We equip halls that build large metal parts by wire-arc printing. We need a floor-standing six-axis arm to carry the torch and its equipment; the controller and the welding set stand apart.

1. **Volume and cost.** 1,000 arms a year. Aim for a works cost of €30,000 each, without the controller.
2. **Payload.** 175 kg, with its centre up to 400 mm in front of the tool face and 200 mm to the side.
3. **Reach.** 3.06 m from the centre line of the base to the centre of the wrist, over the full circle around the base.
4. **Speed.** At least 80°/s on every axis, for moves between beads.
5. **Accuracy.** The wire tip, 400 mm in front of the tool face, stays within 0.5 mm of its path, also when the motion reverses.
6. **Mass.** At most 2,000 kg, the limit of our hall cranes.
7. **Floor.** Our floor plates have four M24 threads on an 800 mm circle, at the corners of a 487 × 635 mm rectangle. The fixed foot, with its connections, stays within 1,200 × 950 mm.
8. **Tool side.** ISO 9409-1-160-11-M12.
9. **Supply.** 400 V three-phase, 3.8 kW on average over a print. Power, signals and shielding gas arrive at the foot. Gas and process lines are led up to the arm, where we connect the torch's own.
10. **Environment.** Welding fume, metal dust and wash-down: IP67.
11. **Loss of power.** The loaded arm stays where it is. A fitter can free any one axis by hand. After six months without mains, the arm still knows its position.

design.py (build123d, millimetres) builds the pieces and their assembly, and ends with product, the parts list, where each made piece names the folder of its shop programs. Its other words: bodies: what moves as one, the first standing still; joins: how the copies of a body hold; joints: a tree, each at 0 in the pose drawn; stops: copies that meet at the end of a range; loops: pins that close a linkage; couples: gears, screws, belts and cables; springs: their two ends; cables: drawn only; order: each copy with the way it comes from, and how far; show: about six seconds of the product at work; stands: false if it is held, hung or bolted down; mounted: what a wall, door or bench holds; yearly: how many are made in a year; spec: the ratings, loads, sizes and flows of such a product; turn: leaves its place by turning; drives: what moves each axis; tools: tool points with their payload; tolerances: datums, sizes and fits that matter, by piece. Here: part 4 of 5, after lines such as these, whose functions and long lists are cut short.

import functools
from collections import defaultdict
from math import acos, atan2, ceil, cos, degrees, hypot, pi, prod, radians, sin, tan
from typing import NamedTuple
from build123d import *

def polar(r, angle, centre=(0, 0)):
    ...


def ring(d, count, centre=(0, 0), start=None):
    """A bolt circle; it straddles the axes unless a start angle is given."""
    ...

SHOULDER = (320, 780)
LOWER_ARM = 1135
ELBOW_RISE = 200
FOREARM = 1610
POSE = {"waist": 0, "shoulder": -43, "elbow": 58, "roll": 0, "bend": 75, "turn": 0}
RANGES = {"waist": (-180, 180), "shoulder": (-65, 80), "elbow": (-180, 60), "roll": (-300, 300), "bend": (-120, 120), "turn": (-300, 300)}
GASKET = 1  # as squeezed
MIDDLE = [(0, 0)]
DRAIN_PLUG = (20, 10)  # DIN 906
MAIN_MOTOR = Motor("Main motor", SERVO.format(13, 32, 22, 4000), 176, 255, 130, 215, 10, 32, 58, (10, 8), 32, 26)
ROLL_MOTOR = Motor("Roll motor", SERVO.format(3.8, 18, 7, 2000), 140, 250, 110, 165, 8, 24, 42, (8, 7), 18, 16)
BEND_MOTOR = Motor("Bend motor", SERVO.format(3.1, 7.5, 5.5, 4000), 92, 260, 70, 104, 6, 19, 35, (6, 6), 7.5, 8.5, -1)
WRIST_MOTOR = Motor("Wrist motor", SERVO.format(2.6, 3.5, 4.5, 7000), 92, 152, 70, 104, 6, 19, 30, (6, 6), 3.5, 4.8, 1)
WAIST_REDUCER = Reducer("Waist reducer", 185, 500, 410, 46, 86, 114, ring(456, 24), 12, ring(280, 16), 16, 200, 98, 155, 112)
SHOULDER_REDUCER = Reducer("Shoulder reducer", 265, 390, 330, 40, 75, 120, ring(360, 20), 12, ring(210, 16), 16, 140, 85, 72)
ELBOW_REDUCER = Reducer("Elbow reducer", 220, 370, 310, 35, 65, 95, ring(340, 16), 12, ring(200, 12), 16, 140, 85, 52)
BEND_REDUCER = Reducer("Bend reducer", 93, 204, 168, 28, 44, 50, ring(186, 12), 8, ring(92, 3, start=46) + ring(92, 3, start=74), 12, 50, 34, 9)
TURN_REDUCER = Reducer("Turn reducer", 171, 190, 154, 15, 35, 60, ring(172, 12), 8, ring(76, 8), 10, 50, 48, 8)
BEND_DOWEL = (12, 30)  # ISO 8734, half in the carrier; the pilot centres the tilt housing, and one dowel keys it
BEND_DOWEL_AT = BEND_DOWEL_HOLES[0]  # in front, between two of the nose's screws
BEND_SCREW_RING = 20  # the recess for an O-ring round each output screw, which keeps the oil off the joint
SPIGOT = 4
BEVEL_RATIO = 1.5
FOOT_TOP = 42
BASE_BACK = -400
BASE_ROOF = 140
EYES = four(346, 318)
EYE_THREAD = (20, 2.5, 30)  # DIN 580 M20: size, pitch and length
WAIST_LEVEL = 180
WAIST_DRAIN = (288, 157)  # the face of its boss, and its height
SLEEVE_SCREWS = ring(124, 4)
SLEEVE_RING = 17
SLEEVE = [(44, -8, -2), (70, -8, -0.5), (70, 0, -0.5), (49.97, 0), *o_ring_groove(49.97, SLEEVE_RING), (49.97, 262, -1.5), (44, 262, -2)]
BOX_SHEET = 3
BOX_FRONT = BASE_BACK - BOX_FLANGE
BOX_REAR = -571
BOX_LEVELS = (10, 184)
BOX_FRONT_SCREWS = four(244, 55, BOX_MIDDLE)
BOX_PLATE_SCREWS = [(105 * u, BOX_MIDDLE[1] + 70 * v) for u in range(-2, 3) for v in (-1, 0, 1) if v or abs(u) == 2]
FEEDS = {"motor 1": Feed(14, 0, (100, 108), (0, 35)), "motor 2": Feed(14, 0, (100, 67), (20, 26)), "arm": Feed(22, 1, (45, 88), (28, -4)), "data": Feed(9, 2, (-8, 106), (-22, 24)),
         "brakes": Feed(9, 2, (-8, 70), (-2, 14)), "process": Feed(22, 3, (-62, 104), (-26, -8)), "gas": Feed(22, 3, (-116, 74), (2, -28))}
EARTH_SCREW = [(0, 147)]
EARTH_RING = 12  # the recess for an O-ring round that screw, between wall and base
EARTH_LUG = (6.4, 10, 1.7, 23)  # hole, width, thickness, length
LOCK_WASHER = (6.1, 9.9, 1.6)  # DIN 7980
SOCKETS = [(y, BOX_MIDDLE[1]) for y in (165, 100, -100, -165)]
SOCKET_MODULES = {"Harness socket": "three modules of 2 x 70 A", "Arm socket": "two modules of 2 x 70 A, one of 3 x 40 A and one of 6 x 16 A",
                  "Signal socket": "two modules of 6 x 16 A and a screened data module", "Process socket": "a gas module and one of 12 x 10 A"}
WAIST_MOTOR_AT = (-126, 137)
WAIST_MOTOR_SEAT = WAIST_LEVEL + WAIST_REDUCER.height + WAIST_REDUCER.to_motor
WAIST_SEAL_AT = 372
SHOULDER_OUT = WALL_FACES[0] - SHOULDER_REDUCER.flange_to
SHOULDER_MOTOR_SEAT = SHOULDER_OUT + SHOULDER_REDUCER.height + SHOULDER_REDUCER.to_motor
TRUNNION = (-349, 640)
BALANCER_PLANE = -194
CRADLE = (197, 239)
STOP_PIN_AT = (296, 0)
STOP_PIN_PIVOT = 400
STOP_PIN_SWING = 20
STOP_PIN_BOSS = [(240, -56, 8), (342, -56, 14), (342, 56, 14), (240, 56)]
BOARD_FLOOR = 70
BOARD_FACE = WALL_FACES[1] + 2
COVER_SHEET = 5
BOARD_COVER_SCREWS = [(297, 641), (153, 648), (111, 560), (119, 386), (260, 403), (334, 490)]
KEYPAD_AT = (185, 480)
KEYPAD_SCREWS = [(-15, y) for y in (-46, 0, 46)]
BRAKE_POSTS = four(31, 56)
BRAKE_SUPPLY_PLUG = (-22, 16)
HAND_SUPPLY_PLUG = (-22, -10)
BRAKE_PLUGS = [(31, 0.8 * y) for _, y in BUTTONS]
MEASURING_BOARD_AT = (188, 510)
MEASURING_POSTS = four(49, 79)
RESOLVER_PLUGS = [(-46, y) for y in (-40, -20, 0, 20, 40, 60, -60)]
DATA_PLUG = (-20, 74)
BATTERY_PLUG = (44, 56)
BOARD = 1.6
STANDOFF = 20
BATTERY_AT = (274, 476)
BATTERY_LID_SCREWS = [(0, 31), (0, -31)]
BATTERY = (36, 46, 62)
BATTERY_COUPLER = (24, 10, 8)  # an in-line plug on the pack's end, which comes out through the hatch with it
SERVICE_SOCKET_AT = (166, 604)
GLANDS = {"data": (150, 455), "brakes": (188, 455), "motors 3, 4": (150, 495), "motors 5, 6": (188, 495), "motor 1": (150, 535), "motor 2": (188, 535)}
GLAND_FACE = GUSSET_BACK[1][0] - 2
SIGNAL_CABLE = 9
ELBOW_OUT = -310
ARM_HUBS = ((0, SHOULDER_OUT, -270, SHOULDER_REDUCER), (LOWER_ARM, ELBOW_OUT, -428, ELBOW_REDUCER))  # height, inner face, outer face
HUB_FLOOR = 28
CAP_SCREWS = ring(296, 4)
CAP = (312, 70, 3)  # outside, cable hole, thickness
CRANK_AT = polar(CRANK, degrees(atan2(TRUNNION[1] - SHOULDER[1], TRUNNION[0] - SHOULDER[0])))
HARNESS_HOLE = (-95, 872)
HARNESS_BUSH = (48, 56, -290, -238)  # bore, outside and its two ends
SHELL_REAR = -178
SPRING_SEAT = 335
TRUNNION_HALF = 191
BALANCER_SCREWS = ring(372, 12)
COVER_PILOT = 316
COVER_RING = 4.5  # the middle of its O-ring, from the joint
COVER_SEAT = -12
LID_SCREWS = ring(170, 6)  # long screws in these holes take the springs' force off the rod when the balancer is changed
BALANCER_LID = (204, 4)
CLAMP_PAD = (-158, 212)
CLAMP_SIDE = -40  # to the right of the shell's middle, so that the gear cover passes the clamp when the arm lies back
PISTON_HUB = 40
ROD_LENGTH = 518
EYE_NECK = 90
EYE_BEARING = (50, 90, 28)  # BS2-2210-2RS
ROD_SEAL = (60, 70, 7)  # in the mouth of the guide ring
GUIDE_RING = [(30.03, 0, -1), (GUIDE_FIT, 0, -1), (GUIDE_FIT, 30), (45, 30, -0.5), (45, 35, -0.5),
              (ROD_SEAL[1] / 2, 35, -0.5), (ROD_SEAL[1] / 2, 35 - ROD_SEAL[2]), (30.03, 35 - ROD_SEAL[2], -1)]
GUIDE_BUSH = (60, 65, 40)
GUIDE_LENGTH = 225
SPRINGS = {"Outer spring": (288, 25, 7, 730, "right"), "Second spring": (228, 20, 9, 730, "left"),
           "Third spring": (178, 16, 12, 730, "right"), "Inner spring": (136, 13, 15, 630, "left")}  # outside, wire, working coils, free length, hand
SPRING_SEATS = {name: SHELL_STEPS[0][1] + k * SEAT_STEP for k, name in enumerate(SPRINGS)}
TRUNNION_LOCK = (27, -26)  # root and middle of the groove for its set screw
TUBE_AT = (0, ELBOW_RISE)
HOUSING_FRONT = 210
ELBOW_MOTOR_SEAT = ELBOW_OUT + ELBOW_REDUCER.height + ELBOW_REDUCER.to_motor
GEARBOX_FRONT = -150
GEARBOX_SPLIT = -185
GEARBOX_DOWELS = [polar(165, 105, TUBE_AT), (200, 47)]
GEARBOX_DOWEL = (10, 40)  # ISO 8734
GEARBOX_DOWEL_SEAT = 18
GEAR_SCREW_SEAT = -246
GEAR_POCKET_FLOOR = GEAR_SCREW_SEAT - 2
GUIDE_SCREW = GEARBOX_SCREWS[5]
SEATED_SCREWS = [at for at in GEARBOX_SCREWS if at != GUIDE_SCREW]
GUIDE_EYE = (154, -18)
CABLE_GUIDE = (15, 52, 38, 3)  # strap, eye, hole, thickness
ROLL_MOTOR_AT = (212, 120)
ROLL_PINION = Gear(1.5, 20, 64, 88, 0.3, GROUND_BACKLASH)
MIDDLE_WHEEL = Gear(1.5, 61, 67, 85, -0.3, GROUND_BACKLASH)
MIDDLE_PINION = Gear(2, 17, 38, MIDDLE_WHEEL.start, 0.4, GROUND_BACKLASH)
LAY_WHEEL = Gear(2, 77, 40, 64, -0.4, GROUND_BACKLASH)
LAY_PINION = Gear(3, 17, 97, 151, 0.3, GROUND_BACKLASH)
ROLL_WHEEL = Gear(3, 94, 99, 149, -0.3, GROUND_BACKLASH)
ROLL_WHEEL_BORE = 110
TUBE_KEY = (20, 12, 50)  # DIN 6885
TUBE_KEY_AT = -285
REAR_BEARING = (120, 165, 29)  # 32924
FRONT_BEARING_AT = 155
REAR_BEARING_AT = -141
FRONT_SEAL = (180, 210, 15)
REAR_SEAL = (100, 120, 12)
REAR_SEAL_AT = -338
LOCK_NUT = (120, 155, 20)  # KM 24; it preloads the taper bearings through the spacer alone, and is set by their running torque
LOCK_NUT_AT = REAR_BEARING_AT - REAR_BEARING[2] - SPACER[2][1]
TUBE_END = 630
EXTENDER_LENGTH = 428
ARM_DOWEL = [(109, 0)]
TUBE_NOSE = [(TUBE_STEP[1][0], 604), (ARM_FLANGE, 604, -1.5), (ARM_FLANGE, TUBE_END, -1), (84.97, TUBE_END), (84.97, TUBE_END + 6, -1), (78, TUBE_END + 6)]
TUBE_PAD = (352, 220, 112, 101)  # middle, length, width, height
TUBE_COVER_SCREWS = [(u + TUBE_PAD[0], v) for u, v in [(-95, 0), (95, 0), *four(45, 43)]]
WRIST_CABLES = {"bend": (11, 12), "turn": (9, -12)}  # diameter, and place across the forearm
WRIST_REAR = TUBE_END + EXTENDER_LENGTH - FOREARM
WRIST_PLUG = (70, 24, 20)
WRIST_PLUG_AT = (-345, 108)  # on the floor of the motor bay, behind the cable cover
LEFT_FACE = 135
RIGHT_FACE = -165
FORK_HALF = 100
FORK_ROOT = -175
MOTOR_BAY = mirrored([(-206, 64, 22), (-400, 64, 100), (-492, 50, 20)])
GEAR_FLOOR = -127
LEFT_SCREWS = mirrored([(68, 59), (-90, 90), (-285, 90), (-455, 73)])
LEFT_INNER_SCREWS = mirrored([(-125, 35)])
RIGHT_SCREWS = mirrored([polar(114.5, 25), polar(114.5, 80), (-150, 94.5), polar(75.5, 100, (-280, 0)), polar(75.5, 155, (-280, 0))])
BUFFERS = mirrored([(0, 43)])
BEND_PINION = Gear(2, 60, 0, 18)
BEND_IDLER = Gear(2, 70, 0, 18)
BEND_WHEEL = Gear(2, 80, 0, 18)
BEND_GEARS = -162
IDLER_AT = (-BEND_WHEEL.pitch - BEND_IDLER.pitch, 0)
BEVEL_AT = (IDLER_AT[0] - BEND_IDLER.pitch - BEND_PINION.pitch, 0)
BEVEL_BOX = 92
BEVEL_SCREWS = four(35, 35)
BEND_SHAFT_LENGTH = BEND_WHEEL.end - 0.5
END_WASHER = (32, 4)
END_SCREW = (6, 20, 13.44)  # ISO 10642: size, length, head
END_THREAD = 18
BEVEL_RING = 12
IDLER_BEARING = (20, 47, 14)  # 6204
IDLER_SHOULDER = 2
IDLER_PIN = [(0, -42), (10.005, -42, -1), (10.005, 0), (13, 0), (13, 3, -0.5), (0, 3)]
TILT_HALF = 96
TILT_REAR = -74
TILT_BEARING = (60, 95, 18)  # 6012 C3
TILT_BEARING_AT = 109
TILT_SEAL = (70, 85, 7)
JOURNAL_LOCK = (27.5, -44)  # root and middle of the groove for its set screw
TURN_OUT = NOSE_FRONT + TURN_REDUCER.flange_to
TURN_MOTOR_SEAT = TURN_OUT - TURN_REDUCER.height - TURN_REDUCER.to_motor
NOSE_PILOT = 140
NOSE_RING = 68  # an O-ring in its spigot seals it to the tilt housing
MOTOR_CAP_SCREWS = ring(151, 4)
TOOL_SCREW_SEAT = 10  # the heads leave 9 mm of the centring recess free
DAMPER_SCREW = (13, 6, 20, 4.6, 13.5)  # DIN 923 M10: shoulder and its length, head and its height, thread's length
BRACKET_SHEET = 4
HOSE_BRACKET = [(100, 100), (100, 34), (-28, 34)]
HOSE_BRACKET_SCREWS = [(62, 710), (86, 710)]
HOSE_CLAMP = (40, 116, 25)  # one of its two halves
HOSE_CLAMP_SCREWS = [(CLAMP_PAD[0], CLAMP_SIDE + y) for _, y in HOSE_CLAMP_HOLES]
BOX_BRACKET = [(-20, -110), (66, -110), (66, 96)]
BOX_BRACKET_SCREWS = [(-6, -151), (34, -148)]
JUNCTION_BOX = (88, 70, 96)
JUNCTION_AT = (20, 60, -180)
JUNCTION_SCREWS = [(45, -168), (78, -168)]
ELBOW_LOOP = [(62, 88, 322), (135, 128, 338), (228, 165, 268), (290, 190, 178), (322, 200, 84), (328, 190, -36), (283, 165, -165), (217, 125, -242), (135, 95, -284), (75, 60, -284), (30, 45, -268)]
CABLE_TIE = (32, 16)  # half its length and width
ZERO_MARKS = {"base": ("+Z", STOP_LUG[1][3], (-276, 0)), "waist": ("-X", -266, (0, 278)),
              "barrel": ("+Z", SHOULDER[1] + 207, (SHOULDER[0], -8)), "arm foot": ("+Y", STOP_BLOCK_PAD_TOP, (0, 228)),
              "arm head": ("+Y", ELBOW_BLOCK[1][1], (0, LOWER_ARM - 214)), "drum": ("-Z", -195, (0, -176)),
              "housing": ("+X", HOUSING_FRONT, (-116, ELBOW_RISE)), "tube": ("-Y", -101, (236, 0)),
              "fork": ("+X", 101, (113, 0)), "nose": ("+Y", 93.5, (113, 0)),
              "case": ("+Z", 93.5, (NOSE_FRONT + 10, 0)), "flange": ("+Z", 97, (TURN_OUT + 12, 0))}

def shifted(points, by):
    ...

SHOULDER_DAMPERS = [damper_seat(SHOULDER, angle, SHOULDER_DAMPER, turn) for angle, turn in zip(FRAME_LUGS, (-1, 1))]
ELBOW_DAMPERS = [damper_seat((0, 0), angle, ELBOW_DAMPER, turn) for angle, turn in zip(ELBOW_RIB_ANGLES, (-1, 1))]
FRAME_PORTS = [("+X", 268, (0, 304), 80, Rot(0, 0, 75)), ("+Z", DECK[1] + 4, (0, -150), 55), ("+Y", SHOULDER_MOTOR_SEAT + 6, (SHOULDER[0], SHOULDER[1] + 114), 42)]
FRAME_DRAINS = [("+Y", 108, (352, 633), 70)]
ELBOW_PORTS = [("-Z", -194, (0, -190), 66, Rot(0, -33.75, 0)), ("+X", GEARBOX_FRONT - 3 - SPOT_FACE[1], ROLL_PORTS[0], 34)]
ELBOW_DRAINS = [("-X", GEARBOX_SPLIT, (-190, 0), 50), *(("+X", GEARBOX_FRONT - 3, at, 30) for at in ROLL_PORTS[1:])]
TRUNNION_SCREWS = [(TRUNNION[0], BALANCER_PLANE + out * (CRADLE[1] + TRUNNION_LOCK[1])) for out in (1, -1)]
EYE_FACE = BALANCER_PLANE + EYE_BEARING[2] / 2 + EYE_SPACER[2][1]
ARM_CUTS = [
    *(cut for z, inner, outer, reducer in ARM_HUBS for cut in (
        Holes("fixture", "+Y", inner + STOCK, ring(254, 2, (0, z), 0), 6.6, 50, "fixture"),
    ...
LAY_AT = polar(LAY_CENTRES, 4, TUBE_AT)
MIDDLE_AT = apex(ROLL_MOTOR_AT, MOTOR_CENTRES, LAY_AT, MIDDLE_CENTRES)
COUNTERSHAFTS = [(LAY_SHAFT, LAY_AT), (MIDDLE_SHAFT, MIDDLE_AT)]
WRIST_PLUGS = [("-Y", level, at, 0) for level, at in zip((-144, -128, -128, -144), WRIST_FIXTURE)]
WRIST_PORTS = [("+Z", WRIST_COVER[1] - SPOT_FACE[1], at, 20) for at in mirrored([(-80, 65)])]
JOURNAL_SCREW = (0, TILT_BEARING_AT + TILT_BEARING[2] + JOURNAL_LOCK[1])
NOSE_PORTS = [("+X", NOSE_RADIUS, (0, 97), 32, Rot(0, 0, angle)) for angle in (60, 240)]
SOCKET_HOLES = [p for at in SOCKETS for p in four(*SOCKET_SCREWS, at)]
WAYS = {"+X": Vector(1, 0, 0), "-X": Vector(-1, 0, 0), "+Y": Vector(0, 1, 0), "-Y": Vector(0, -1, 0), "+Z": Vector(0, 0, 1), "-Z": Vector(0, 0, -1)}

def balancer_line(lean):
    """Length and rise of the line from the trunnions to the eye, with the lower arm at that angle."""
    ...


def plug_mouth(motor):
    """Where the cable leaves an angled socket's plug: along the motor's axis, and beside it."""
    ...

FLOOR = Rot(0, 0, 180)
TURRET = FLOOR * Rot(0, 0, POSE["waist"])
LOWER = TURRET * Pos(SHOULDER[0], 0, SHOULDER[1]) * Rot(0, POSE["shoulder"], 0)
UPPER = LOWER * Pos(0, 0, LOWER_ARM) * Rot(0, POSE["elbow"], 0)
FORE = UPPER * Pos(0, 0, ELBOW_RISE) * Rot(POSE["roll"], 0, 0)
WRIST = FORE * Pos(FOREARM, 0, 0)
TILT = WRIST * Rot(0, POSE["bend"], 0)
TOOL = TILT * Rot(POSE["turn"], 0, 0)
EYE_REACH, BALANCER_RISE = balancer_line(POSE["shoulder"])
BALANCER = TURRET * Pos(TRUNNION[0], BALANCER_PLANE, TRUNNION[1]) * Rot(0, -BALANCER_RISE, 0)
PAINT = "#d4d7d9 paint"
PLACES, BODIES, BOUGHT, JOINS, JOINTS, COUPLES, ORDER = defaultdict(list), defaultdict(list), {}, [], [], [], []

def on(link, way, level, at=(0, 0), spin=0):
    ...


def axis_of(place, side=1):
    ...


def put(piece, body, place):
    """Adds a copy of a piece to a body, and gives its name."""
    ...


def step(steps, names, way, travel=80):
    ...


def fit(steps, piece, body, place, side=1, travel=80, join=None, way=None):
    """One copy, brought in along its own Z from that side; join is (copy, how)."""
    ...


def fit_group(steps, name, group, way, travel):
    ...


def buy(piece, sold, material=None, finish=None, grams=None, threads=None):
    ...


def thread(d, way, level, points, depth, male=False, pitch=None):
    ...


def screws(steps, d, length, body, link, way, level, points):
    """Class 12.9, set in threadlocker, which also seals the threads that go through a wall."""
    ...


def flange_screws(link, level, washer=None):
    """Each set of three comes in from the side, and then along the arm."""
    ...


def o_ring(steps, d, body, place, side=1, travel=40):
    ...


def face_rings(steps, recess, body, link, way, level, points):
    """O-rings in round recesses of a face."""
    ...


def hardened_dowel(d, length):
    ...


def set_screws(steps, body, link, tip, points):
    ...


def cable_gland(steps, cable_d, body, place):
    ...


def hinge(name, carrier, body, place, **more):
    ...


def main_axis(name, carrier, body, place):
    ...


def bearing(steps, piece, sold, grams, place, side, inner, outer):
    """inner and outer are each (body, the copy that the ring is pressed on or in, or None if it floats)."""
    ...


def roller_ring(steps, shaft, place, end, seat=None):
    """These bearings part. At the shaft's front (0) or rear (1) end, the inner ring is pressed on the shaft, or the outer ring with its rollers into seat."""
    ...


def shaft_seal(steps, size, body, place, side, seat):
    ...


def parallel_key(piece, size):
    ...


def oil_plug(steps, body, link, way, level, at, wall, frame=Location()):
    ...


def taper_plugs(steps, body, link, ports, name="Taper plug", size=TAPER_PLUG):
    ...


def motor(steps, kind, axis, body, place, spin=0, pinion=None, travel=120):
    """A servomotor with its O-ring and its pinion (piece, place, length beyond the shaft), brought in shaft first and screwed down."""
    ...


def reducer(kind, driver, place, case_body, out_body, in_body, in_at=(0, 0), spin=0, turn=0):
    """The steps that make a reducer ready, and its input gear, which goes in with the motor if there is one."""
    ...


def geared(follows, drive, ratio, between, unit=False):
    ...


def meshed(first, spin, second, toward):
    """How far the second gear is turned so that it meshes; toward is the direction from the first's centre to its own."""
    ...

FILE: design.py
def dampers(steps, body, link, seats):
    for seat in seats:
        fit(steps, "Damper", body, link * seat, travel=40)
        screw = buy("Shoulder screw", "flat-head shoulder screw DIN923 M10 x 6", "steel", "blackened steel", 25, thread(10, "+Z", 0, MIDDLE, DAMPER_SCREW[4], True))
        fit(steps, screw, body, link * seat, travel=50)


MOTORS = {}

def build_waist():
    fit(ORDER, "Base", "base", FLOOR)
    d, pitch, length = EYE_THREAD
    eye = buy("Eye bolt", f"eye bolt DIN580 M{d}, 1200 kg, steel C15E, zinc-plated", "forged steel C15E", "zinc steel", 440, thread(d, "+Z", 0, MIDDLE, length, True, pitch))
    step(ORDER, [put(eye, "base", on(FLOOR, "+Z", FOOT_TOP - 2, at, 20 if at[0] > 0 else 70)) for at in EYES], [0, 0, 1], 260)
    taper_plugs(ORDER, "base", FLOOR, [("+Y", WAIST_DRAIN[0], (0, WAIST_DRAIN[1]), 0)], "Drain plug", DRAIN_PLUG)
    turret, unit, place = [], WAIST_REDUCER, on(FLOOR, "+Z", WAIST_LEVEL)
    fit(turret, "Frame", "frame", TURRET)
    shaft_seal(turret, REAR_SEAL, "frame", on(TURRET, "-Z", WAIST_SEAL_AT), 1, "Frame-1")
    group, gear = reducer(unit, MAIN_MOTOR, place, "frame", "base", "waist rotor", WAIST_MOTOR_AT)
    fit_group(turret, "waist reducer", group, [0, 0, -1], 150)
    screws(turret, 12, 60, "frame", place, "-Z", unit.flange_from, unit.case_holes)
    fit(turret, "Stop pin", "stop pin", on(TURRET, "+Z", STOP_PIN_PIVOT, STOP_PIN_AT), -1)
    screws(turret, 12, 90, "frame", TURRET, "+X", STOP_PIN_BOSS[1][0], [(0, STOP_PIN_PIVOT)])
    o_ring(ORDER, unit.spigot - 2, "base", on(FLOOR, "+Z", WAIST_LEVEL - SPIGOT - 1))  # under the carrier's spigot
    fit_group(ORDER, "turret", turret, [0, 0, 1], 150)
    screws(ORDER, 16, 60, "base", FLOOR, "-Z", BASE_ROOF, unit.out_holes)
    sleeve = []
    fit(sleeve, "Cable sleeve", "base", on(FLOOR, "+Z", BASE_ROOF))
    o_ring(sleeve, REAR_SEAL[0], "base", on(FLOOR, "+Z", BASE_ROOF + SLEEVE_RING), travel=260)
    fit_group(ORDER, "sleeve", sleeve, [0, 0, -1], 300)
    screws(ORDER, 6, 20, "base", FLOOR, "-Z", BASE_ROOF - 8, SLEEVE_SCREWS)
    main_axis("waist", "base", "frame", place)
    motor(ORDER, MAIN_MOTOR, "waist", "frame", on(TURRET, "-Z", WAIST_MOTOR_SEAT, WAIST_MOTOR_AT), pinion=gear)
    geared("waist rotor", "waist", unit.ratio, ["Waist reducer input gear-1", "Waist reducer centre gear-1"], True)
    hinge("stop pin", "frame", "stop pin", on(TURRET, "+X", STOP_PIN_AT[0], (0, STOP_PIN_PIVOT)), range=[-STOP_PIN_SWING, STOP_PIN_SWING], holds_by="load")


def build_connector_box():
    box, back = [], axis_of(on(FLOOR, "-X", 0))
    wall = fit(box, "Box wall", "base", on(FLOOR, "+X", BOX_FRONT))
    shell = fit(box, "Box shell", "base", FLOOR, way=back, join=(wall, "weld"))  # MIG, from outside
    frame = fit(box, "Box frame", "base", on(FLOOR, "+X", BOX_REAR), -1, join=(shell, "weld"))
    lid = fit(box, "Box lid", "base", on(FLOOR, "+Z", BOX_LEVELS[1]))
    JOINS.extend([lid, other, "weld"] for other in (wall, shell, frame))
    for feed in FEEDS.values():
        cable_gland(box, feed.d, "base", on(FLOOR, "+X", BASE_BACK, feed.gland))
    face_rings(box, EARTH_RING, "base", FLOOR, "+X", BASE_BACK, EARTH_SCREW)
    fit_group(ORDER, "connector box", box, back, 80)
    screws(ORDER, 6, 20, "base", FLOOR, "-X", BOX_FRONT, BOX_FRONT_SCREWS)
    lug = buy("Earth lug", "tinned crimp lug for an earth wire of 6 mm2, with a 6.4 mm eye", "copper", "tin", 2)
    fit(ORDER, lug, "base", on(FLOOR, "-X", BOX_FRONT, EARTH_SCREW[0], 90), travel=200)
    washer = buy("Lock washer", "lock washer DIN7980 for M6", "spring steel", "zinc steel")
    fit(ORDER, washer, "base", on(FLOOR, "-X", BOX_FRONT - EARTH_LUG[2], EARTH_SCREW[0]), travel=200)
    screws(ORDER, 6, 20, "base", FLOOR, "-X", BOX_FRONT - EARTH_LUG[2] - LOCK_WASHER[2], EARTH_SCREW)
    ORDER[-1]["travel"] = 200
    rear, inside = [], BOX_REAR - GASKET
    outside = inside - BOX_SHEET
    sheet = fit(rear, "Connector plate", "base", on(FLOOR, "+X", outside))
    nuts = [put(buy("Clinch nut M4", "CLINCH M4", finish="zinc steel"), "base", on(FLOOR, "+X", inside, at)) for at in SOCKET_HOLES]
    step(rear, nuts, axis_of(on(FLOOR, "+X", 0)), 8)
    JOINS.extend([nut, sheet, "press"] for nut in nuts)
    for (name, modules), at in zip(SOCKET_MODULES.items(), SOCKETS):
        socket = buy(name, f"modular heavy-duty connector size 16 B, keyed, 500 V, IP67, with gasket, earth contact, {modules}", "aluminium", "black paint", 260)
        fit(rear, socket, "base", on(FLOOR, "-X", outside, at))
    screws(rear, 4, 10, "base", FLOOR, "-X", outside - 5, SOCKET_HOLES)
    fit(ORDER, "Box gasket", "base", on(FLOOR, "+X", inside), -1, 150)
    fit_group(ORDER, "connector plate", rear, back, 150)
    screws(ORDER, 5, 10, "base", FLOOR, "-X", outside, BOX_PLATE_SCREWS)


def build_boards():
    post = buy("Standoff", "hexagon standoff M4 x 20, male and female", "brass", "brass", 6, thread(4, "+Z", 0, MIDDLE, 5, True) + thread(4, "+Z", STANDOFF, MIDDLE, 10))
    left, posts = axis_of(on(TURRET, "+Y", 0)), shifted(MEASURING_POSTS, MEASURING_BOARD_AT)
    step(ORDER, [put(post, "frame", on(TURRET, "+Y", BOARD_FLOOR, at)) for at in posts], left)
    fit(ORDER, "Measuring board", "frame", on(TURRET, "+Y", BOARD_FLOOR + STANDOFF, MEASURING_BOARD_AT), travel=200)
    screws(ORDER, 4, 10, "frame", TURRET, "+Y", BOARD_FLOOR + STANDOFF + BOARD, posts)
    for at in GLANDS.values():
        cable_gland(ORDER, SIGNAL_CABLE, "frame", on(TURRET, "-X", GLAND_FACE, at))
    door, inside, posts = [], BOARD_FACE + GASKET, shifted(BRAKE_POSTS, KEYPAD_AT)
    outside = inside + COVER_SHEET
    cover = fit(door, "Board cover", "frame", on(TURRET, "-Y", outside))
    fit(door, "Keypad", "frame", on(TURRET, "+Y", outside, KEYPAD_AT), join=(cover, "glue"))
    screws(door, 3, 10, "frame", TURRET, "+Y", outside + 5, shifted(KEYPAD_SCREWS, KEYPAD_AT))
    socket = buy("Service socket", "sealed panel socket M20 with cap, 8 pins, for a seventh resolver", "PA6", "black plastic", 25, thread(20, "+Z", 0, MIDDLE, 12, True))
    fit(door, socket, "frame", on(TURRET, "+Y", outside, SERVICE_SOCKET_AT))
    step(door, [put(post, "frame", on(TURRET, "-Y", inside, at)) for at in posts], axis_of(on(TURRET, "-Y", 0)))  # in thread sealant, since their holes go through the cover
    fit(door, "Brake board", "frame", on(TURRET, "+Y", inside - STANDOFF - BOARD, KEYPAD_AT), -1)
    screws(door, 4, 10, "frame", TURRET, "-Y", inside - STANDOFF - BOARD, posts)
    fit(ORDER, "Board gasket", "frame", on(TURRET, "-Y", inside), -1)
    fit_group(ORDER, "board door", door, left, 100)
    screws(ORDER, 6, 16, "frame", TURRET, "+Y", outside, BOARD_COVER_SCREWS)
    fit(ORDER, "Battery gasket", "frame", on(TURRET, "+Y", outside, BATTERY_AT))
    pack, seat = [], outside + GASKET
    lid = fit(pack, "Battery lid", "frame", on(TURRET, "+Y", seat, BATTERY_AT))
    battery = buy("Battery", "lithium primary battery pack 10.8 V 2.6 Ah, with fuse, lead and plug", "lithium cells", "blue plastic", 110)
    cells = fit(pack, battery, "frame", on(TURRET, "-Y", seat, BATTERY_AT), join=(lid, "glue"))  # a hook-and-loop pad
    # Its lead is plugged into the measuring board before the cover goes on, and hangs out of the hatch
    coupler = buy("Battery coupler", "latching two-pole in-line plug and socket, 3 A, with an adhesive foot and a 400 mm lead", "PA6", "black plastic", 12)
    fit(pack, coupler, "frame", on(TURRET, "-Y", seat - BATTERY[2], BATTERY_AT, 90), join=(cells, "glue"))
    fit_group(ORDER, "battery", pack, left, 100)
    screws(ORDER, 4, 12, "frame", TURRET, "+Y", seat + COVER_SHEET, shifted(BATTERY_LID_SCREWS, BATTERY_AT))


def build_shoulder():
    unit, place = SHOULDER_REDUCER, on(TURRET, "+Y", SHOULDER_OUT, SHOULDER)
    group, gear = reducer(unit, MAIN_MOTOR, place, "frame", "lower arm", "shoulder rotor", spin=180, turn=POSE["shoulder"])
    fit_group(ORDER, "shoulder reducer", group, axis_of(place, -1), 250)
    screws(ORDER, 12, 55, "frame", place, "-Z", unit.flange_from, unit.case_holes)
    for port in FRAME_PORTS:
        oil_plug(ORDER, "frame", TURRET, *port)
    taper_plugs(ORDER, "frame", TURRET, FRAME_DRAINS)
    main_axis("shoulder", "frame", "lower arm", place)
    motor(ORDER, MAIN_MOTOR, "shoulder", "frame", on(TURRET, "-Y", SHOULDER_MOTOR_SEAT, SHOULDER, 180), pinion=gear)
    geared("shoulder rotor", "shoulder", -unit.ratio, ["Shoulder reducer input gear-1", "Shoulder reducer carrier-1"], True)
    dampers(ORDER, "frame", TURRET, SHOULDER_DAMPERS)
    fit(ORDER, "Hose bracket", "frame", TURRET, travel=10, way=axis_of(on(TURRET, "-X", 0)))
    screws(ORDER, 8, 16, "frame", TURRET, "-X", HOSE_BRACKET[0][0] - BRACKET_SHEET / 2, HOSE_BRACKET_SCREWS)
    fit(ORDER, "Lower arm", "lower arm", LOWER, travel=120, way=axis_of(place, -1))
    screws(ORDER, 16, 50, "lower arm", LOWER, "-Y", SHOULDER_OUT - HUB_FLOOR, unit.out_holes)


def build_balancer():
    group, guide, piston, eye = [], [], [], []
    shell = fit(group, "Balancer shell", "balancer", BALANCER)
    tube = fit(guide, "Guide tube", "balancer", on(BALANCER, "-X", SPRING_SEAT), join=(shell, "press"))
    liner = buy("Guide bush", "wrapped bush {} x {} x {}, steel-backed bronze and PTFE".format(*GUIDE_BUSH), "bronze", "bronze", 147)
    fit(guide, liner, "balancer", on(BALANCER, "+X", SPRING_SEAT - GUIDE_LENGTH), -1, join=(tube, "press"))
    fit_group(group, "guide tube", guide, axis_of(on(BALANCER, "+X", 0)), 280)
    collar = fit(group, "Guide ring", "balancer", on(BALANCER, "+X", SPRING_SEAT), join=(shell, "press"))
    seal = buy("Rod seal", "rod seal with wiping lip {} x {} x {}, steel-cased, nbr".format(*ROD_SEAL), "rubber", "black rubber", 10)
    fit(group, seal, "balancer", on(BALANCER, "+X", SPRING_SEAT + GUIDE_RING[-1][1]), join=(collar, "press"))
    bush = buy("Trunnion bush", "flanged wrapped bush 50 x 55 x 40, steel-backed bronze and PTFE", "bronze", "bronze", 145)
    for way, out in (("+Y", 1), ("-Y", -1)):
        fit(group, bush, "balancer", on(BALANCER, way, out * TRUNNION_HALF), join=(shell, "press"))
    for name in SPRINGS:  # a press holds them at their fitted length until the cover is on
        fit(group, name, "balancer", on(BALANCER, "-X", SPRING_SEATS[name]), travel=560)
    foot = EYE_REACH - EYE_NECK - ROD_LENGTH
    fit(piston, "Piston rod", "rod", on(BALANCER, "+X", foot))
    fit(piston, "Piston", "rod", on(BALANCER, "+X", foot - PISTON_HUB), -1)
    nut = buy("Piston nut", "hexagon nut M24, class 10, all-metal locking", "steel", "zinc steel", 110, thread(24, "-Z", 0, MIDDLE, 21.5))
    fit(piston, nut, "rod", on(BALANCER, "-X", foot - PISTON_HUB))
    fit_group(group, "piston", piston, axis_of(on(BALANCER, "-X", 0)), 700)
    cover = []
    fit(cover, "Balancer cover", "balancer", BALANCER * Pos(SHELL_REAR, 0, 0))
    o_ring(cover, COVER_PILOT, "balancer", on(BALANCER, "+X", SHELL_REAR + COVER_RING))
    fit_group(group, "balancer cover", cover, axis_of(on(BALANCER, "-X", 0)), 80)
    screws(group, 12, 30, "balancer", BALANCER, "-X", SHELL_REAR + COVER_SEAT, BALANCER_SCREWS)
    fit(group, "Balancer lid", "balancer", on(BALANCER, "-X", SHELL_REAR - 36))  # bedded in flange sealant
    screws(group, 8, 16, "balancer", BALANCER, "-X", SHELL_REAR - 36 - BALANCER_LID[1], LID_SCREWS)
    centre = on(BALANCER, "-Y", 0, (EYE_REACH, 0))
    fit(eye, "Rod eye", "rod", centre)
    bearing(eye, "Eye bearing", "sealed spherical roller bearing BS2-2210-2RS, 50 x 90 x 28", 700, centre * Pos(0, 0, -EYE_BEARING[2] / 2), 1, ("lower arm", "Eye pin-1"), ("rod", "Rod eye-1"))
    fit(eye, "Eye spacer", "lower arm", on(LOWER, "-Y", EYE_FACE, CRANK_AT), -1)
    fit_group(group, "rod eye", eye, axis_of(on(BALANCER, "+X", 0)), 50)
    fit(group, "Hose clamp", "balancer", on(BALANCER, "+Z", CLAMP_PAD[1], (CLAMP_PAD[0], CLAMP_SIDE)))
    fit(group, "Hose clamp", "balancer", on(BALANCER, "-Z", CLAMP_PAD[1] + 2 * HOSE_CLAMP[2], (CLAMP_PAD[0], CLAMP_SIDE)), -1)
    screws(group, 6, 60, "balancer", BALANCER, "+Z", CLAMP_PAD[1] + 2 * HOSE_CLAMP[2], HOSE_CLAMP_SCREWS)
    fit_group(ORDER, "balancer", group, axis_of(on(BALANCER, "-X", 0)), 800)
    for way, out in (("+Y", 1), ("-Y", -1)):
        fit(ORDER, "Trunnion pin", "frame", on(TURRET, way, BALANCER_PLANE + out * CRADLE[1], TRUNNION), travel=100, join=("Frame-1", "press"))
    set_screws(ORDER, "frame", TURRET, TRUNNION[1] + TRUNNION_LOCK[0], TRUNNION_SCREWS)
    fit(ORDER, "Eye pin", "lower arm", on(LOWER, "-Y", BALANCER_PLANE - EYE_BEARING[2] / 2, CRANK_AT), join=("Lower arm-1", "press"))
    screws(ORDER, 16, 110, "lower arm", LOWER, "-Y", BALANCER_PLANE - EYE_BEARING[2] / 2 - 10, [CRANK_AT])
    hinge("trunnion", "frame", "balancer", on(BALANCER, "+Y", 0))
    reach = [balancer_line(lean)[0] - EYE_REACH for lean in (0, RANGES["shoulder"][1])]
    JOINTS.append({"name": "stroke", "type": "slide", "on": "balancer", "moves": "rod", "at": list(BALANCER.position), "axis": axis_of(on(BALANCER, "+X", 0)), "range": reach})


def build_roll_drive(group):
    main_axis("roll", "upper arm", "forearm", on(FORE, "+X", 0))
    seats = ("forearm", "Forearm tube-1"), ("upper arm", "Elbow housing-1")
    bearing(group, "Front bearing", "taper roller bearing 32930, 150 x 210 x 38", 3900, on(FORE, "+X", FRONT_BEARING_AT), 1, *seats)
    shaft_seal(group, FRONT_SEAL, "upper arm", on(UPPER, "-X", HOUSING_FRONT, TUBE_AT), -1, "Elbow housing-1")
    fit(group, "Forearm tube", "forearm", FORE, travel=600, way=axis_of(on(FORE, "+X", 0)))
    bearing(group, "Rear bearing", "taper roller bearing 32924, 120 x 165 x 29", 1800, on(FORE, "-X", REAR_BEARING_AT), 1, *seats)
    group[-1]["travel"] = 240
    fit(group, "Spacer", "forearm", on(FORE, "-X", REAR_BEARING_AT - REAR_BEARING[2]), travel=200)
    nut = buy("Lock nut", "lock nut KM24, M120 x 2, self-locking", "steel", "blackened steel", 1080, thread(LOCK_NUT[0], "-Z", 0, MIDDLE, LOCK_NUT[2], pitch=2))
    fit(group, nut, "forearm", on(FORE, "-X", LOCK_NUT_AT), travel=200)
    back, toward = axis_of(on(UPPER, "-X", 0)), lambda a, b: -degrees(atan2(b[1] - a[1], b[0] - a[0]))
    lay_spin = meshed(ROLL_WHEEL, 0, LAY_PINION, toward(TUBE_AT, LAY_AT))
    middle_spin = meshed(LAY_WHEEL, lay_spin, MIDDLE_PINION, toward(LAY_AT, MIDDLE_AT))
    shafts = [(shaft, on(UPPER, "-X", GEARBOX_FRONT, at, spin)) for (shaft, at), spin in zip(COUNTERSHAFTS, (lay_spin, middle_spin))]
    for shaft, place in shafts:
        roller_ring(group, shaft, place, 0, "Elbow housing-1")
    for shaft, place in shafts:  # each gets its wheel and inner rings on the bench press, and then slides into the rollers
        steps, body = [], f"{shaft.name.lower()} shaft"
        spindle = fit(steps, f"{shaft.name} shaft", body, place)
        fit(steps, parallel_key(f"{shaft.name} key", shaft.key), body, on(place, "+X", shaft.bore / 2 - 0.6 * shaft.key[1], (0, shaft.key_at), 90))
        fit(steps, f"{shaft.name} wheel", body, place, 1 if shaft.wheel.start > shaft.pinion.start else -1, 120, (spindle, "press"))
        for end in (0, 1):
            roller_ring(steps, shaft, place, end)
        fit_group(group, body, steps, back, 220)
        hinge(body, "upper arm", body, place)
    fit(group, parallel_key("Tube key", TUBE_KEY), "forearm", on(FORE, "+Y", ROLL_WHEEL_BORE / 2 - 0.6 * TUBE_KEY[1], (TUBE_KEY_AT, 0)), travel=20)
    fit(group, "Roll wheel", "forearm", on(FORE, "-X", GEARBOX_FRONT), travel=120, join=("Forearm tube-1", "press"))  # hot, up to a shoulder of its own
    for at in GEARBOX_DOWELS:
        fit(group, hardened_dowel(*GEARBOX_DOWEL), "upper arm", on(UPPER, "-X", GEARBOX_SPLIT + GEARBOX_DOWEL_SEAT, at), join=("Elbow housing-1", "press"))
    cover = []
    fit(cover, "Gear cover", "upper arm", UPPER)
    for shaft, place in shafts:
        roller_ring(cover, shaft, place, 1, "Gear cover-1")
    shaft_seal(cover, REAR_SEAL, "upper arm", on(UPPER, "+X", REAR_SEAL_AT, TUBE_AT), 1, "Gear cover-1")
    fit(cover, "Gear gasket", "upper arm", on(UPPER, "+X", GEARBOX_SPLIT - GASKET), travel=10)
    fit_group(group, "gear cover", cover, back, 200)
    screws(group, 8, 75, "upper arm", UPPER, "-X", GEAR_SCREW_SEAT, SEATED_SCREWS)
    fit(group, "Cable guide", "upper arm", on(UPPER, "+X", GEAR_POCKET_FLOOR - CABLE_GUIDE[3]), -1, 120)
    screws(group, 8, 80, "upper arm", UPPER, "-X", GEAR_POCKET_FLOOR - CABLE_GUIDE[3], [GUIDE_SCREW])
    motor(group, ROLL_MOTOR, "roll", "upper arm", on(UPPER, "-X", GEARBOX_FRONT, ROLL_MOTOR_AT, 90), meshed(MIDDLE_WHEEL, middle_spin, ROLL_PINION, toward(MIDDLE_AT, ROLL_MOTOR_AT)) - 90,
          ("Roll pinion", None, ROLL_PINION.end - ROLL_MOTOR.reach))
    geared("lay shaft", "roll", ROLL_WHEEL.teeth / LAY_PINION.teeth, ["Lay shaft-1", "Roll wheel-1"])
    geared("middle shaft", "lay shaft", -LAY_WHEEL.teeth / MIDDLE_PINION.teeth, ["Middle shaft-1", "Lay wheel-1"])
    geared("roll rotor", "middle shaft", -MIDDLE_WHEEL.teeth / ROLL_PINION.teeth, ["Roll pinion-1", "Middle wheel-1"])


def build_elbow():
    group, unit, place = [], ELBOW_REDUCER, on(UPPER, "+Y", ELBOW_OUT)
    fit(group, "Elbow housing", "upper arm", UPPER)
    taper_plugs(group, "upper arm", UPPER, ELBOW_DRAINS)
    ready, gear = reducer(unit, MAIN_MOTOR, place, "upper arm", "lower arm", "elbow rotor", turn=-POSE["elbow"])
    fit_group(group, "elbow reducer", ready, axis_of(place, -1), 200)
    screws(group, 12, 50, "upper arm", place, "-Z", unit.flange_from, unit.case_holes)
    main_axis("elbow", "lower arm", "upper arm", place)
    motor(group, MAIN_MOTOR, "elbow", "upper arm", on(UPPER, "-Y", ELBOW_MOTOR_SEAT), pinion=gear)
    geared("elbow rotor", "elbow", unit.ratio, ["Elbow reducer input gear-1", "Elbow reducer carrier-1"], True)
    dampers(group, "upper arm", UPPER, ELBOW_DAMPERS)
    taper_plugs(group, "upper arm", UPPER, ELBOW_PORTS[:1], "Drain plug", DRAIN_PLUG)  # it lies flush, since it passes the lower arm's block
    oil_plug(group, "upper arm", UPPER, *ELBOW_PORTS[1])
    build_roll_drive(group)
    fit(group, "Box bracket", "upper arm", UPPER, way=axis_of(place))
    screws(group, 8, 16, "upper arm", UPPER, "+Y", BOX_BRACKET[0][1] + BRACKET_SHEET / 2, BOX_BRACKET_SCREWS)
    threads = thread(6, "+X", JUNCTION_BOX[0] / 2, shifted(JUNCTION_SCREWS, (-JUNCTION_AT[1], -JUNCTION_AT[2])), 13)
    box = buy("Junction box", "sealed die-cast junction box with multi-cable seals and keyed plugs, 500 V 70 A", "aluminium", PAINT, 520, threads)
    fit(group, box, "upper arm", UPPER * Pos(*JUNCTION_AT), way=axis_of(place))
    screws(group, 6, 16, "upper arm", UPPER, "+X", BOX_BRACKET[1][0] + BRACKET_SHEET / 2, JUNCTION_SCREWS)
    fit_group(ORDER, "upper arm", group, axis_of(place), 200)
    screws(ORDER, 16, 50, "lower arm", LOWER, "-Y", ELBOW_OUT - HUB_FLOOR, shifted(unit.out_holes, (0, LOWER_ARM)))
    for z, _, outer, _ in ARM_HUBS:
        fit(ORDER, "Arm cap", "lower arm", on(LOWER, "-Y", outer, (0, z)))
        screws(ORDER, 6, 16, "lower arm", LOWER, "-Y", outer - CAP[2], shifted(CAP_SCREWS, (0, z)))
    grommet = buy("Grommet", "open rubber grommet for a 70 mm hole in 3 mm sheet", "rubber", "black rubber", 18)
    fit(ORDER, grommet, "lower arm", on(LOWER, "-Y", ARM_HUBS[0][2]), travel=20)
    bush = buy("Harness bush", "rubber cable bush {} x {}".format(*HARNESS_BUSH), "rubber", "black rubber", 40)
    fit(ORDER, bush, "lower arm", on(LOWER, "+Y", 0, HARNESS_HOLE), travel=60, join=("Lower arm-1", "glue"))


def build_tilt(group):
    tilt, nose, unit, place = [], [], TURN_REDUCER, on(TILT, "-X", TURN_OUT)
    forward = axis_of(place, -1)
    fit(nose, "Nose", "tilt", on(TILT, "+X", 0))
    taper_plugs(nose, "tilt", on(TILT, "+X", 0), NOSE_PORTS)
    o_ring(nose, NOSE_PILOT, "tilt", on(TILT, "+X", NOSE_RING), -1)
    main_axis("turn", "tilt", "flange", on(TILT, "+X", TURN_OUT))
    ready, gear = reducer(unit, WRIST_MOTOR, place, "tilt", "flange", "turn rotor")
    motor(nose, WRIST_MOTOR, "turn", "tilt", on(TILT, "+X", TURN_MOTOR_SEAT), pinion=gear)
    fit(tilt, "Tilt housing", "tilt", TILT)
    fit_group(tilt, "nose", nose, forward, 200)
    fit_group(tilt, "turn reducer", ready, forward, 100)
    screws(tilt, 8, 100, "tilt", place, "-Z", unit.flange_from, unit.case_holes)
    geared("turn rotor", "turn", unit.ratio, ["Turn reducer input gear-1", "Turn reducer carrier-1"], True)
    fit(tilt, "Tool flange", "flange", on(TOOL, "+X", TURN_OUT))
    screws(tilt, 10, 25, "flange", TOOL, "+X", TURN_OUT + TOOL_SCREW_SEAT, unit.out_holes)
    fit(tilt, "Cap gasket", "tilt", on(TILT, "-X", TILT_REAR))
    fit(tilt, "Motor cap", "tilt", on(TILT, "-X", TILT_REAR - GASKET))
    screws(tilt, 5, 20, "tilt", TILT, "-X", TILT_REAR - GASKET - 9, MOTOR_CAP_SCREWS)
    fit_group(group, "tilt", tilt, axis_of(on(WRIST, "+X", 0)), 300)

def build_wrist():
    group, unit, place = [], BEND_REDUCER, on(WRIST, "-Y", -TILT_HALF)
    right, left = axis_of(place), axis_of(place, -1)
    housing = fit(group, "Wrist housing", "forearm", WRIST)
    taper_plugs(group, "forearm", WRIST, WRIST_PLUGS)
    buffer = buy("Buffer", "polyurethane stop buffer 25 x 25 with M8 stud", "rubber", "black rubber", 22, thread(8, "+Z", 0, MIDDLE, 12, True))
    step(group, [put(buffer, "forearm", on(WRIST, "+X", FORK_ROOT, at)) for at in BUFFERS], axis_of(on(WRIST, "+X", 0)))
    main_axis("bend", "forearm", "tilt", on(WRIST, "+Y", 0))
    build_tilt(group)
    shaft_seal(group, TILT_SEAL, "forearm", on(WRIST, "-Y", FORK_HALF + TILT_SEAL[2]), -1, housing)
    # The journal is pressed home on its spacer while the tilt housing is backed up through the reducer's bore, so that no bearing takes the force
    journal = []
    fit(journal, "Tilt journal", "tilt", on(TILT, "+Y", TILT_BEARING_AT + TILT_BEARING[2]), join=("Tilt housing-1", "press"))
    bearing(journal, "Tilt bearing", "sealed ball bearing 6012 C3, 60 x 95 x 18", 420, on(WRIST, "+Y", TILT_BEARING_AT), -1, ("tilt", "Tilt journal-1"), ("forearm", None))
    fit(journal, "Journal spacer", "tilt", on(TILT, "+Y", TILT_HALF), -1)  # bedded in flange sealant, since the lip seal runs on it
    fit_group(group, "journal", journal, left, 80)
    set_screws(group, "tilt", TILT, JOURNAL_LOCK[0], [JOURNAL_SCREW])
    fit(group, hardened_dowel(*BEND_DOWEL), "tilt", on(TILT, "-Y", BEND_DOWEL[1] / 2 - TILT_HALF, BEND_DOWEL_AT), travel=100, join=("Tilt housing-1", "press"))
    face_rings(group, BEND_SCREW_RING, "tilt", TILT, "-Y", -TILT_HALF, unit.out_holes)
    fit_group(group, "bend reducer", reducer(unit, None, place, "forearm", "tilt", "bend wheel", turn=-POSE["bend"])[0], right, 120)
    screws(group, 8, 30, "forearm", place, "+Z", unit.flange_to, unit.case_holes)
    screws(group, unit.out_screw, 70, "tilt", TILT, "-Y", -TILT_HALF - unit.height, unit.out_holes)
    idler_spin = meshed(BEND_WHEEL, 0, BEND_IDLER, 180)
    pinion_spin = meshed(BEND_IDLER, idler_spin, BEND_PINION, 180)
    drive, seat, sold = [], on(WRIST, "+X", BEVEL_AT[0] - BEVEL_BOX / 2), f"right-angle spiral bevel gearbox, ratio {BEVEL_RATIO}, sealed"
    threads = thread(8, "+Z", 0, BEVEL_SCREWS, 18) + thread(6, "-X", -BEVEL_BOX / 2, ring(BEND_MOTOR.circle, 4, (0, -FORK_HALF)), 14)
    stub = thread(END_SCREW[0], "+Z", BEND_SHAFT_LENGTH - BEND_GEARS - FORK_HALF, MIDDLE, END_THREAD)
    step(drive, [put(buy("Bevel case", sold, "aluminium", "aluminium", 2600, threads), "forearm", on(WRIST, "-Y", -FORK_HALF, BEVEL_AT)),
                 put(buy("Bevel output", sold, "steel", "ground steel", 900, stub), "bend pinion", on(WRIST, "-Y", -FORK_HALF, BEVEL_AT, pinion_spin)),
                 put(buy("Bevel input", sold, "steel", "ground steel", 300), "bend rotor", seat)], None)
    o_ring(drive, 60, "forearm", on(WRIST, "-Y", -FORK_HALF - BEVEL_RING, BEVEL_AT), travel=80)
    fit_group(group, "bevel gearbox", drive, left, 340)
    motor(group, BEND_MOTOR, "bend", "forearm", seat, travel=300)  # through the neck
    JOINS.append(["Bevel input-1", MOTORS["bend"][2], "press"])  # the gearbox's own clamping hub, drawn shut
    washer = buy("Sealing ring", "sealing ring DIN7603 A 8 x 14 x 1, copper", "copper", "copper", 1)
    step(group, [put(washer, "forearm", on(WRIST, "-Y", GEAR_FLOOR + 2, at)) for at in shifted(BEVEL_SCREWS, BEVEL_AT)], right)
    screws(group, 8, 40, "forearm", WRIST, "-Y", GEAR_FLOOR + 1, shifted(BEVEL_SCREWS, BEVEL_AT))
    end_washer = buy("End washer", "countersunk shaft-end washer {} x {} for M{}".format(*END_WASHER, END_SCREW[0]), "steel", "blackened steel", 22)
    end_screw = buy("End screw", "ISO10642 M{}x{}".format(*END_SCREW), finish="blackened steel")
    for piece, at, spin in (("Bend wheel", (0, 0), 0), ("Bend pinion", BEVEL_AT, pinion_spin)):
        fit(group, piece, piece.lower(), on(WRIST, "-Y", BEND_GEARS, at, spin))
        fit(group, end_washer, piece.lower(), on(WRIST, "-Y", BEND_GEARS - BEND_WHEEL.end, at), travel=10)
        fit(group, end_screw, piece.lower(), on(WRIST, "-Y", BEND_GEARS - BEND_WHEEL.end - END_WASHER[1], at), travel=25)
        hinge(piece.lower(), "forearm", piece.lower(), on(WRIST, "-Y", BEND_GEARS, at))
    idler, centre = [], on(WRIST, "-Y", BEND_GEARS, IDLER_AT, idler_spin)
    fit(idler, "Bend idler", "bend idler", centre)
    bearing(idler, "Idler bearing", "ball bearing 6204 C3, 20 x 47 x 14", 106, centre * Pos(0, 0, IDLER_SHOULDER), 1, ("forearm", "Idler pin-1"), ("bend idler", "Bend idler-1"))
    clip, bearing_end = buy("Circlip", "internal circlip DIN472 47 x 1.75", "spring steel", "blackened steel", 7), IDLER_SHOULDER + IDLER_BEARING[2]
    BOUGHT[clip]["flexible"] = True
    fit(idler, clip, "bend idler", centre * Pos(0, 0, bearing_end), travel=20, join=("Bend idler-1", "snap"))
    fit_group(group, "idler", idler, right, 60)
    fit(group, "Idler pin", "forearm", centre * Pos(0, 0, bearing_end), join=(housing, "press"))
    screws(group, 5, 65, "forearm", centre, "+Z", bearing_end + IDLER_PIN[-1][1], MIDDLE)
    hinge("bend idler", "forearm", "bend idler", centre)
    geared("bend wheel", "bend", -unit.ratio, ["Bend reducer input gear-1", "Bend reducer carrier-1"], True)
    geared("bend idler", "bend wheel", -BEND_WHEEL.teeth / BEND_IDLER.teeth, ["Bend idler-1", "Bend wheel-1"])
    geared("bend pinion", "bend idler", -BEND_IDLER.teeth / BEND_PINION.teeth, ["Bend pinion-1", "Bend idler-1"])
    geared("bend rotor", "bend pinion", BEVEL_RATIO, ["Bevel input-1", "Bevel output-1"], True)
    plug = buy("Wrist plug", "keyed hybrid plug and socket, 500 V 16 A, with earth, eight signal contacts and an adhesive foot", "PA6", "black plastic", 50)
    fit(group, plug, "forearm", on(WRIST, "+Z", -MOTOR_BAY[0][1], WRIST_PLUG_AT), join=(housing, "glue"), way=left)
    for name, way, level, out, points in (("Wrist gear", "-Y", RIGHT_FACE, -1, RIGHT_SCREWS), ("Cable", "+Y", LEFT_FACE, 1, LEFT_SCREWS + LEFT_INNER_SCREWS)):
        fit(group, f"{name} gasket", "forearm", on(WRIST, way, level))
        fit(group, f"{name} cover", "forearm", on(WRIST, way, level + out * GASKET))
        screws(group, 6, 16, "forearm", WRIST, way, level + out * (GASKET + 4), points)
    for port in WRIST_PORTS:
        oil_plug(group, "forearm", on(WRIST, "-Y", RIGHT_FACE - GASKET), *port)
    forward, dowel = axis_of(on(FORE, "+X", 0)), buy("Dowel 10x24", "ISO2338 10x24")
    fit(ORDER, dowel, "forearm", on(FORE, "+X", TUBE_END - 12, ARM_DOWEL[0]), join=("Forearm tube-1", "press"))
    fit(ORDER, "Cable seal", "forearm", on(FORE, "+X", TUBE_NOSE[-1][1]))
    fit(ORDER, "Extender", "forearm", FORE * Pos(TUBE_END, 0, 0), way=forward)
    flange_screws(FORE, TUBE_END - 26)
    fit(ORDER, dowel, "forearm", on(WRIST, "+X", WRIST_REAR - 12, ARM_DOWEL[0]), join=("Extender-1", "press"))
    fit(ORDER, "Spigot gasket", "forearm", on(FORE, "+X", TUBE_NOSE[-1][1] + EXTENDER_LENGTH))
    fit_group(ORDER, "wrist", group, forward, 80)
    flange_screws(WRIST, WRIST_REAR - 26, buy("Washer M12", "ISO7089 M12", "hardened steel", "zinc steel"))
    fit(ORDER, "Tube gasket", "forearm", on(FORE, "+Y", TUBE_PAD[3]))
    fit(ORDER, "Tube cover", "forearm", on(FORE, "+Y", TUBE_PAD[3] + GASKET))
    screws(ORDER, 5, 12, "forearm", FORE, "+Y", TUBE_PAD[3] + GASKET + 3, TUBE_COVER_SCREWS)


def build_zero_marks():
    """The plates are glued on when the robot has been calibrated."""
    for body, link, piece, marks in (("base", FLOOR, "Base", {"base": 90}), ("frame", TURRET, "Frame", {"waist": 0, "barrel": 0}), ("lower arm", LOWER, "Lower arm", {"arm foot": 0, "arm head": 0}),
                                     ("upper arm", UPPER, "Elbow housing", {"drum": 0, "housing": 90}), ("forearm", FORE, "Forearm tube", {"tube": 90}), ("forearm", WRIST, "Wrist housing", {"fork": 90}),
                                     ("tilt", TILT, "Nose", {"nose": 90}), ("tilt", TILT, "Turn reducer case", {"case": 90}), ("flange", TOOL, "Tool flange", {"flange": 90})):
        for mark, spin in marks.items():
            fit(ORDER, "Zero plate", body, on(link, *ZERO_MARKS[mark], spin), travel=4, join=(f"{piece}-1", "glue"))


build_waist()
build_shoulder()
build_balancer()
build_elbow()
build_wrist()
build_boards()
build_connector_box()
build_zero_marks()

LINKS = {"base": FLOOR, "frame": TURRET, "balancer": BALANCER, "lower arm": LOWER, "upper arm": UPPER, "forearm": WRIST, "tilt": TILT}
BLUE, BLACK, GREY = "#1f4fd0 plastic", "black rubber", "#c9cbcb plastic"


def cable(d, finish, *legs):
    """legs are (body, point, point, ...), each in its link's coordinates; a point may end in the way that the cable runs there."""
    points = [(body, (LINKS[body] * Pos(*p[:3])).position, p[3:]) for body, *leg in legs for p in leg]
    runs = [b[1] - a[1] for a, b in zip(points, points[1:])]
    ways = [axis_of(on(LINKS[body], *way, 0)) if way else list((a / a.dot(a) + b / b.dot(b)).normalized()) for (body, _, way), a, b in zip(points, [runs[0], *runs], [*runs, runs[-1]])]
    return {"d": d, "finish": finish, "through": [[body, list(p), way] for (body, p, _), way in zip(points, ways)]}


def fed(name, finish, *legs):
    """From its socket, through the box's wall and the tunnel, up the sleeve of axis 1, and on along legs."""
    d, socket, (y, z), (u, v) = FEEDS[name]
    return cable(d, finish, ("base", (SOCKET_BACK, SOCKETS[socket][0], z, "+X"), (BOX_FRONT - 6, y, z, "+X"), (BASE_BACK + 45, y, z, "+X"), (-290, 0.85 * y + 0.15 * v, z - 5),
                             (u - 85, v, z - 45, "+X"), (u, v, z + 40, "+Z")), ("frame", (u, v, SLEEVE_TOP, "+Z")), *legs)


def through_gland(name, way):
    return [(GLAND_FACE + x, *GLANDS[name], way) for x in (-25, 26)[::int(sum(WAYS[way]))]]


def to_plug(gland, board_at, plug, level, way):
    """Cores from the end of a cable's sheath, in a bow of spare length, into a plug that looks toward the middle of the compartment."""
    (x, y, z, _), (u, w) = through_gland(gland, "+X")[-1], (board_at[0] + plug[0], board_at[1] - plug[1])
    out = -sum(WAYS[way])
    return "frame", (x, y, z, "+X"), (max(u - 30, x + 50), (y + level + 24 * out) / 2, (z + w) / 2), (u, level, w, way)


def to_measuring_board(gland, plug):
    return to_plug(gland, MEASURING_BOARD_AT, plug, MEASURING_PLUGS, "-Y")


def to_brake_board(gland, plug):
    return to_plug(gland, KEYPAD_AT, plug, BOARD_FACE + GASKET - STANDOFF - BOARD - PLUG_HEIGHT, "+Y")


def measuring_plug(plug):
    return MEASURING_BOARD_AT[0] + plug[0], MEASURING_PLUGS, MEASURING_BOARD_AT[1] - plug[1], "-Y"


def up_the_arm(*aside):
    """Round the frame, through the lower arm, and in a loop that lasts for the elbow's whole range to the junction box."""
    legs = (("frame", (130, -110, 490), (225, -270, 475), (320, -385, 590), (320, -380, 690)),
            ("lower arm", (0, -285, 0, "+Y"), (28, -200, 75), (45, -215, 165, "+Z"), (45, -222, 260), (25, -300, 560), (-88, -360, 796, "+Z"), (HARNESS_HOLE[0], -285, HARNESS_HOLE[1], "+Y"),
             (HARNESS_HOLE[0], -240, HARNESS_HOLE[1], "+Y")),
            ("upper arm", (80, -150, -250), (-90, -160, -245), (-250, -182, -192, "-X"), (-323, -111, -184), (-250, -40, -188, "+X"), (-160, -48, -194), (-60, -58, -182, "+X"),
             (JUNCTION_AT[0], 22, JUNCTION_AT[2], "+Y"), (*JUNCTION_AT, "+Y")))
    return [(body, *((*(Vector(p[:3]) + Vector(aside)), *p[3:]) for p in leg)) for body, *leg in legs]


def to_wrist(axis, out):
    """From the junction box, through a loop of spare length and the guide, round the back of the elbow, and along the forearm, where it twists, to the seal."""
    y, seal = WRIST_CABLES[axis][1], TUBE_NOSE[-1][1] - FOREARM
    return (("upper arm", (8, 38 + out, -145), (45, 42 + out, -108), (135, 50 + out, -85), (215 + out, 85 + out, 45), (258 + out, 130, 170), (222, 160 + out, 218 + out),
             (180, 178 + out, 170), (156, 176 + out, 100), (94, 160 + out, 28 - out), (-28, 156 + out, -4 - out), (GEAR_POCKET_FLOOR, GUIDE_EYE[0] - 7 + out, GUIDE_EYE[1], "-X"),
             (-385, 70 + out, -14), (-445, 20 + y, 55), (-425, y, 165), (-345, y, ELBOW_RISE - 10, "+X")), ("forearm", (seal - 10, y, 0, "+X"), (seal + 25, y, 0, "+X")))


def tie(body, centre, across, along):
    """A cable tie round hoses that lie side by side."""
    plane = Plane(centre, across, along)
    return cable(6, BLACK, (body, *(tuple(plane.from_local_coords((CABLE_TIE[0] * u, CABLE_TIE[1] * v))) for u, v in (polar(1, 90 + 45 * k) for k in range(9)))))


def elbow_tie(k):
    along = Vector(ELBOW_LOOP[k + 1]) - Vector(ELBOW_LOOP[k - 1])
    return tie("upper arm", ELBOW_LOOP[k], along.cross(WAYS["+Y"]), along)


WRIST_PLUG_ENDS = [(WRIST_PLUG_AT[0] + side * WRIST_PLUG[0] / 2, WRIST_PLUG_AT[1], WRIST_PLUG[2] / 2 - MOTOR_BAY[0][1], "+X") for side in (-1, 1)]
SOCKET_BACK = BOX_REAR + 18
SLEEVE_TOP = BASE_ROOF + SLEEVE[-1][1]
PLUG_HEIGHT = 7
MEASURING_PLUGS = BOARD_FLOOR + STANDOFF + BOARD + PLUG_HEIGHT
BATTERY_END = BOARD_FACE + 2 * GASKET + COVER_SHEET - BATTERY[2]
COUPLER_ENDS = [(BATTERY_AT[0], BATTERY_END - BATTERY_COUPLER[2] / 2, BATTERY_AT[1] + side * BATTERY_COUPLER[0] / 2, "-Z") for side in (1, -1)]
BATTERY_LOOP = [(280, 168, 444), (296, 138, 480), (292, 126, 545), (265, 138, 580), (242, 160, 545), (234, 148, 478)]  # twice what it takes to draw the pack clear
AXIS_GLANDS = ["motor 1", "motor 2", "motors 3, 4", "motors 3, 4", "motors 5, 6", "motors 5, 6"]
BEND_PLUG, TURN_PLUG = ((seat + plug_mouth(kind)[0], plug_mouth(kind)[1], 0) for seat, kind in ((BEVEL_AT[0] - BEVEL_BOX / 2, BEND_MOTOR), (TURN_MOTOR_SEAT, WRIST_MOTOR)))
# Under the cable cover, motor 6's cable lies in a spiral that opens and closes with axis 5: radius and level at every 45 degrees
SPIRAL = [(66, 141.5), (64, 141.5), (62, 141.5), (60, 142), (57, 144), (54, 146), (50, 148), (45, 150), (40, 151), (35, 151), (30, 148), (23, 141), (16, 129), (8, 110)]
SPIRAL_WAY = [(x, y, z) for k, (r, y) in enumerate(SPIRAL) for x, z in [polar(r, 235 + 45 * k)]]
HOSE_LEVEL = CLAMP_PAD[1] + HOSE_CLAMP[2]
CABLES = [
    fed("motor 1", GREY, ("frame", (14, 80, 490), (26, 116, 565), (-27, 119, 616, "-X"))),
    fed("motor 2", GREY, ("frame", (14, 75, 462), (-6, 170, 500), (-10, 262, 590), (90, 318, 730), (160, 334, 786), (221, 334, 798, "+X"))),
    fed("data", BLACK, ("frame", (-10, 62, 438), (25, 128, 448), *through_gland("data", "+X"))),
    fed("brakes", BLACK, ("frame", (22, 45, 436), (36, 140, 432), *through_gland("brakes", "+X"))),
    fed("arm", BLACK, *up_the_arm(0, 0, 0)),  # motors 3 to 6
    cable(SIGNAL_CABLE, GREY, ("frame", (-27, 155, 616, "+X"), (28, 153, 578), *through_gland("motor 1", "+X"))),
    cable(SIGNAL_CABLE, GREY, ("frame", (221, 334, 762, "-X"), (170, 334, 756), (85, 310, 700), (-10, 272, 590), (-4, 215, 542), *through_gland("motor 2", "+X"))),
    cable(SIGNAL_CABLE, BLACK, ("frame", *through_gland("motors 3, 4", "-X"), (47, 118, 495, "-Y"), (75, -10, 495)), *up_the_arm(15, 0, 5)),
    cable(SIGNAL_CABLE, BLACK, ("frame", *through_gland("motors 5, 6", "-X"), (37, 146, 500, "-Y"), (55, -20, 505)), *up_the_arm(-15, 0, 5)),
    cable(4, BLACK, to_measuring_board("data", DATA_PLUG)),
    cable(4, BLACK, to_brake_board("data", HAND_SUPPLY_PLUG)),
    cable(4, BLACK, to_brake_board("brakes", BRAKE_SUPPLY_PLUG)),
    *(cable(3, GREY, to_measuring_board(gland, plug)) for gland, plug in zip(AXIS_GLANDS, RESOLVER_PLUGS)),
    *(cable(3, BLACK, to_brake_board(gland, plug)) for gland, plug in zip(AXIS_GLANDS, BRAKE_PLUGS)),
    cable(3, BLACK, ("frame", (BATTERY_AT[0] + 12, BATTERY_END, BATTERY_AT[1] + 6, "-Y"), (BATTERY_AT[0] + 8, BATTERY_END - 9, BATTERY_AT[1] + 20), COUPLER_ENDS[0])),
    cable(3, BLACK, ("frame", COUPLER_ENDS[1], *BATTERY_LOOP, measuring_plug(BATTERY_PLUG))),
    cable(5, BLACK, ("frame", (SERVICE_SOCKET_AT[0], 236, SERVICE_SOCKET_AT[1], "-Y"), measuring_plug(RESOLVER_PLUGS[6]))),
    cable(5, "#7aa32a plastic", ("base", (SOCKET_BACK, SOCKETS[1][0], 130, "+X"), (-450, 80, 142), (BOX_FRONT - 3, EARTH_LUG[3] - 6, EARTH_SCREW[0][1], "-Y"))),  # earth
    cable(5, "#7aa32a plastic", ("base", (SOCKET_BACK, SOCKETS[0][0], 130, "+X"), (-522, 135, 130), (SOCKET_BACK, SOCKETS[1][0] + 6, 130, "-X"))),  # earth
    cable(14, BLACK, ("upper arm", (14, 66, -146), (52, 66, -112), (135, 66, -104), (172, 82, -55), (125, 94, -18), (99, 94, -18, "-X"))),  # motor 3 and brake
    cable(8, BLACK, ("upper arm", (24, 80, -146), (55, 80, -120), (165, 82, -108), (192, 94, -15), (99, 94, 18, "-X"))),  # resolver 3
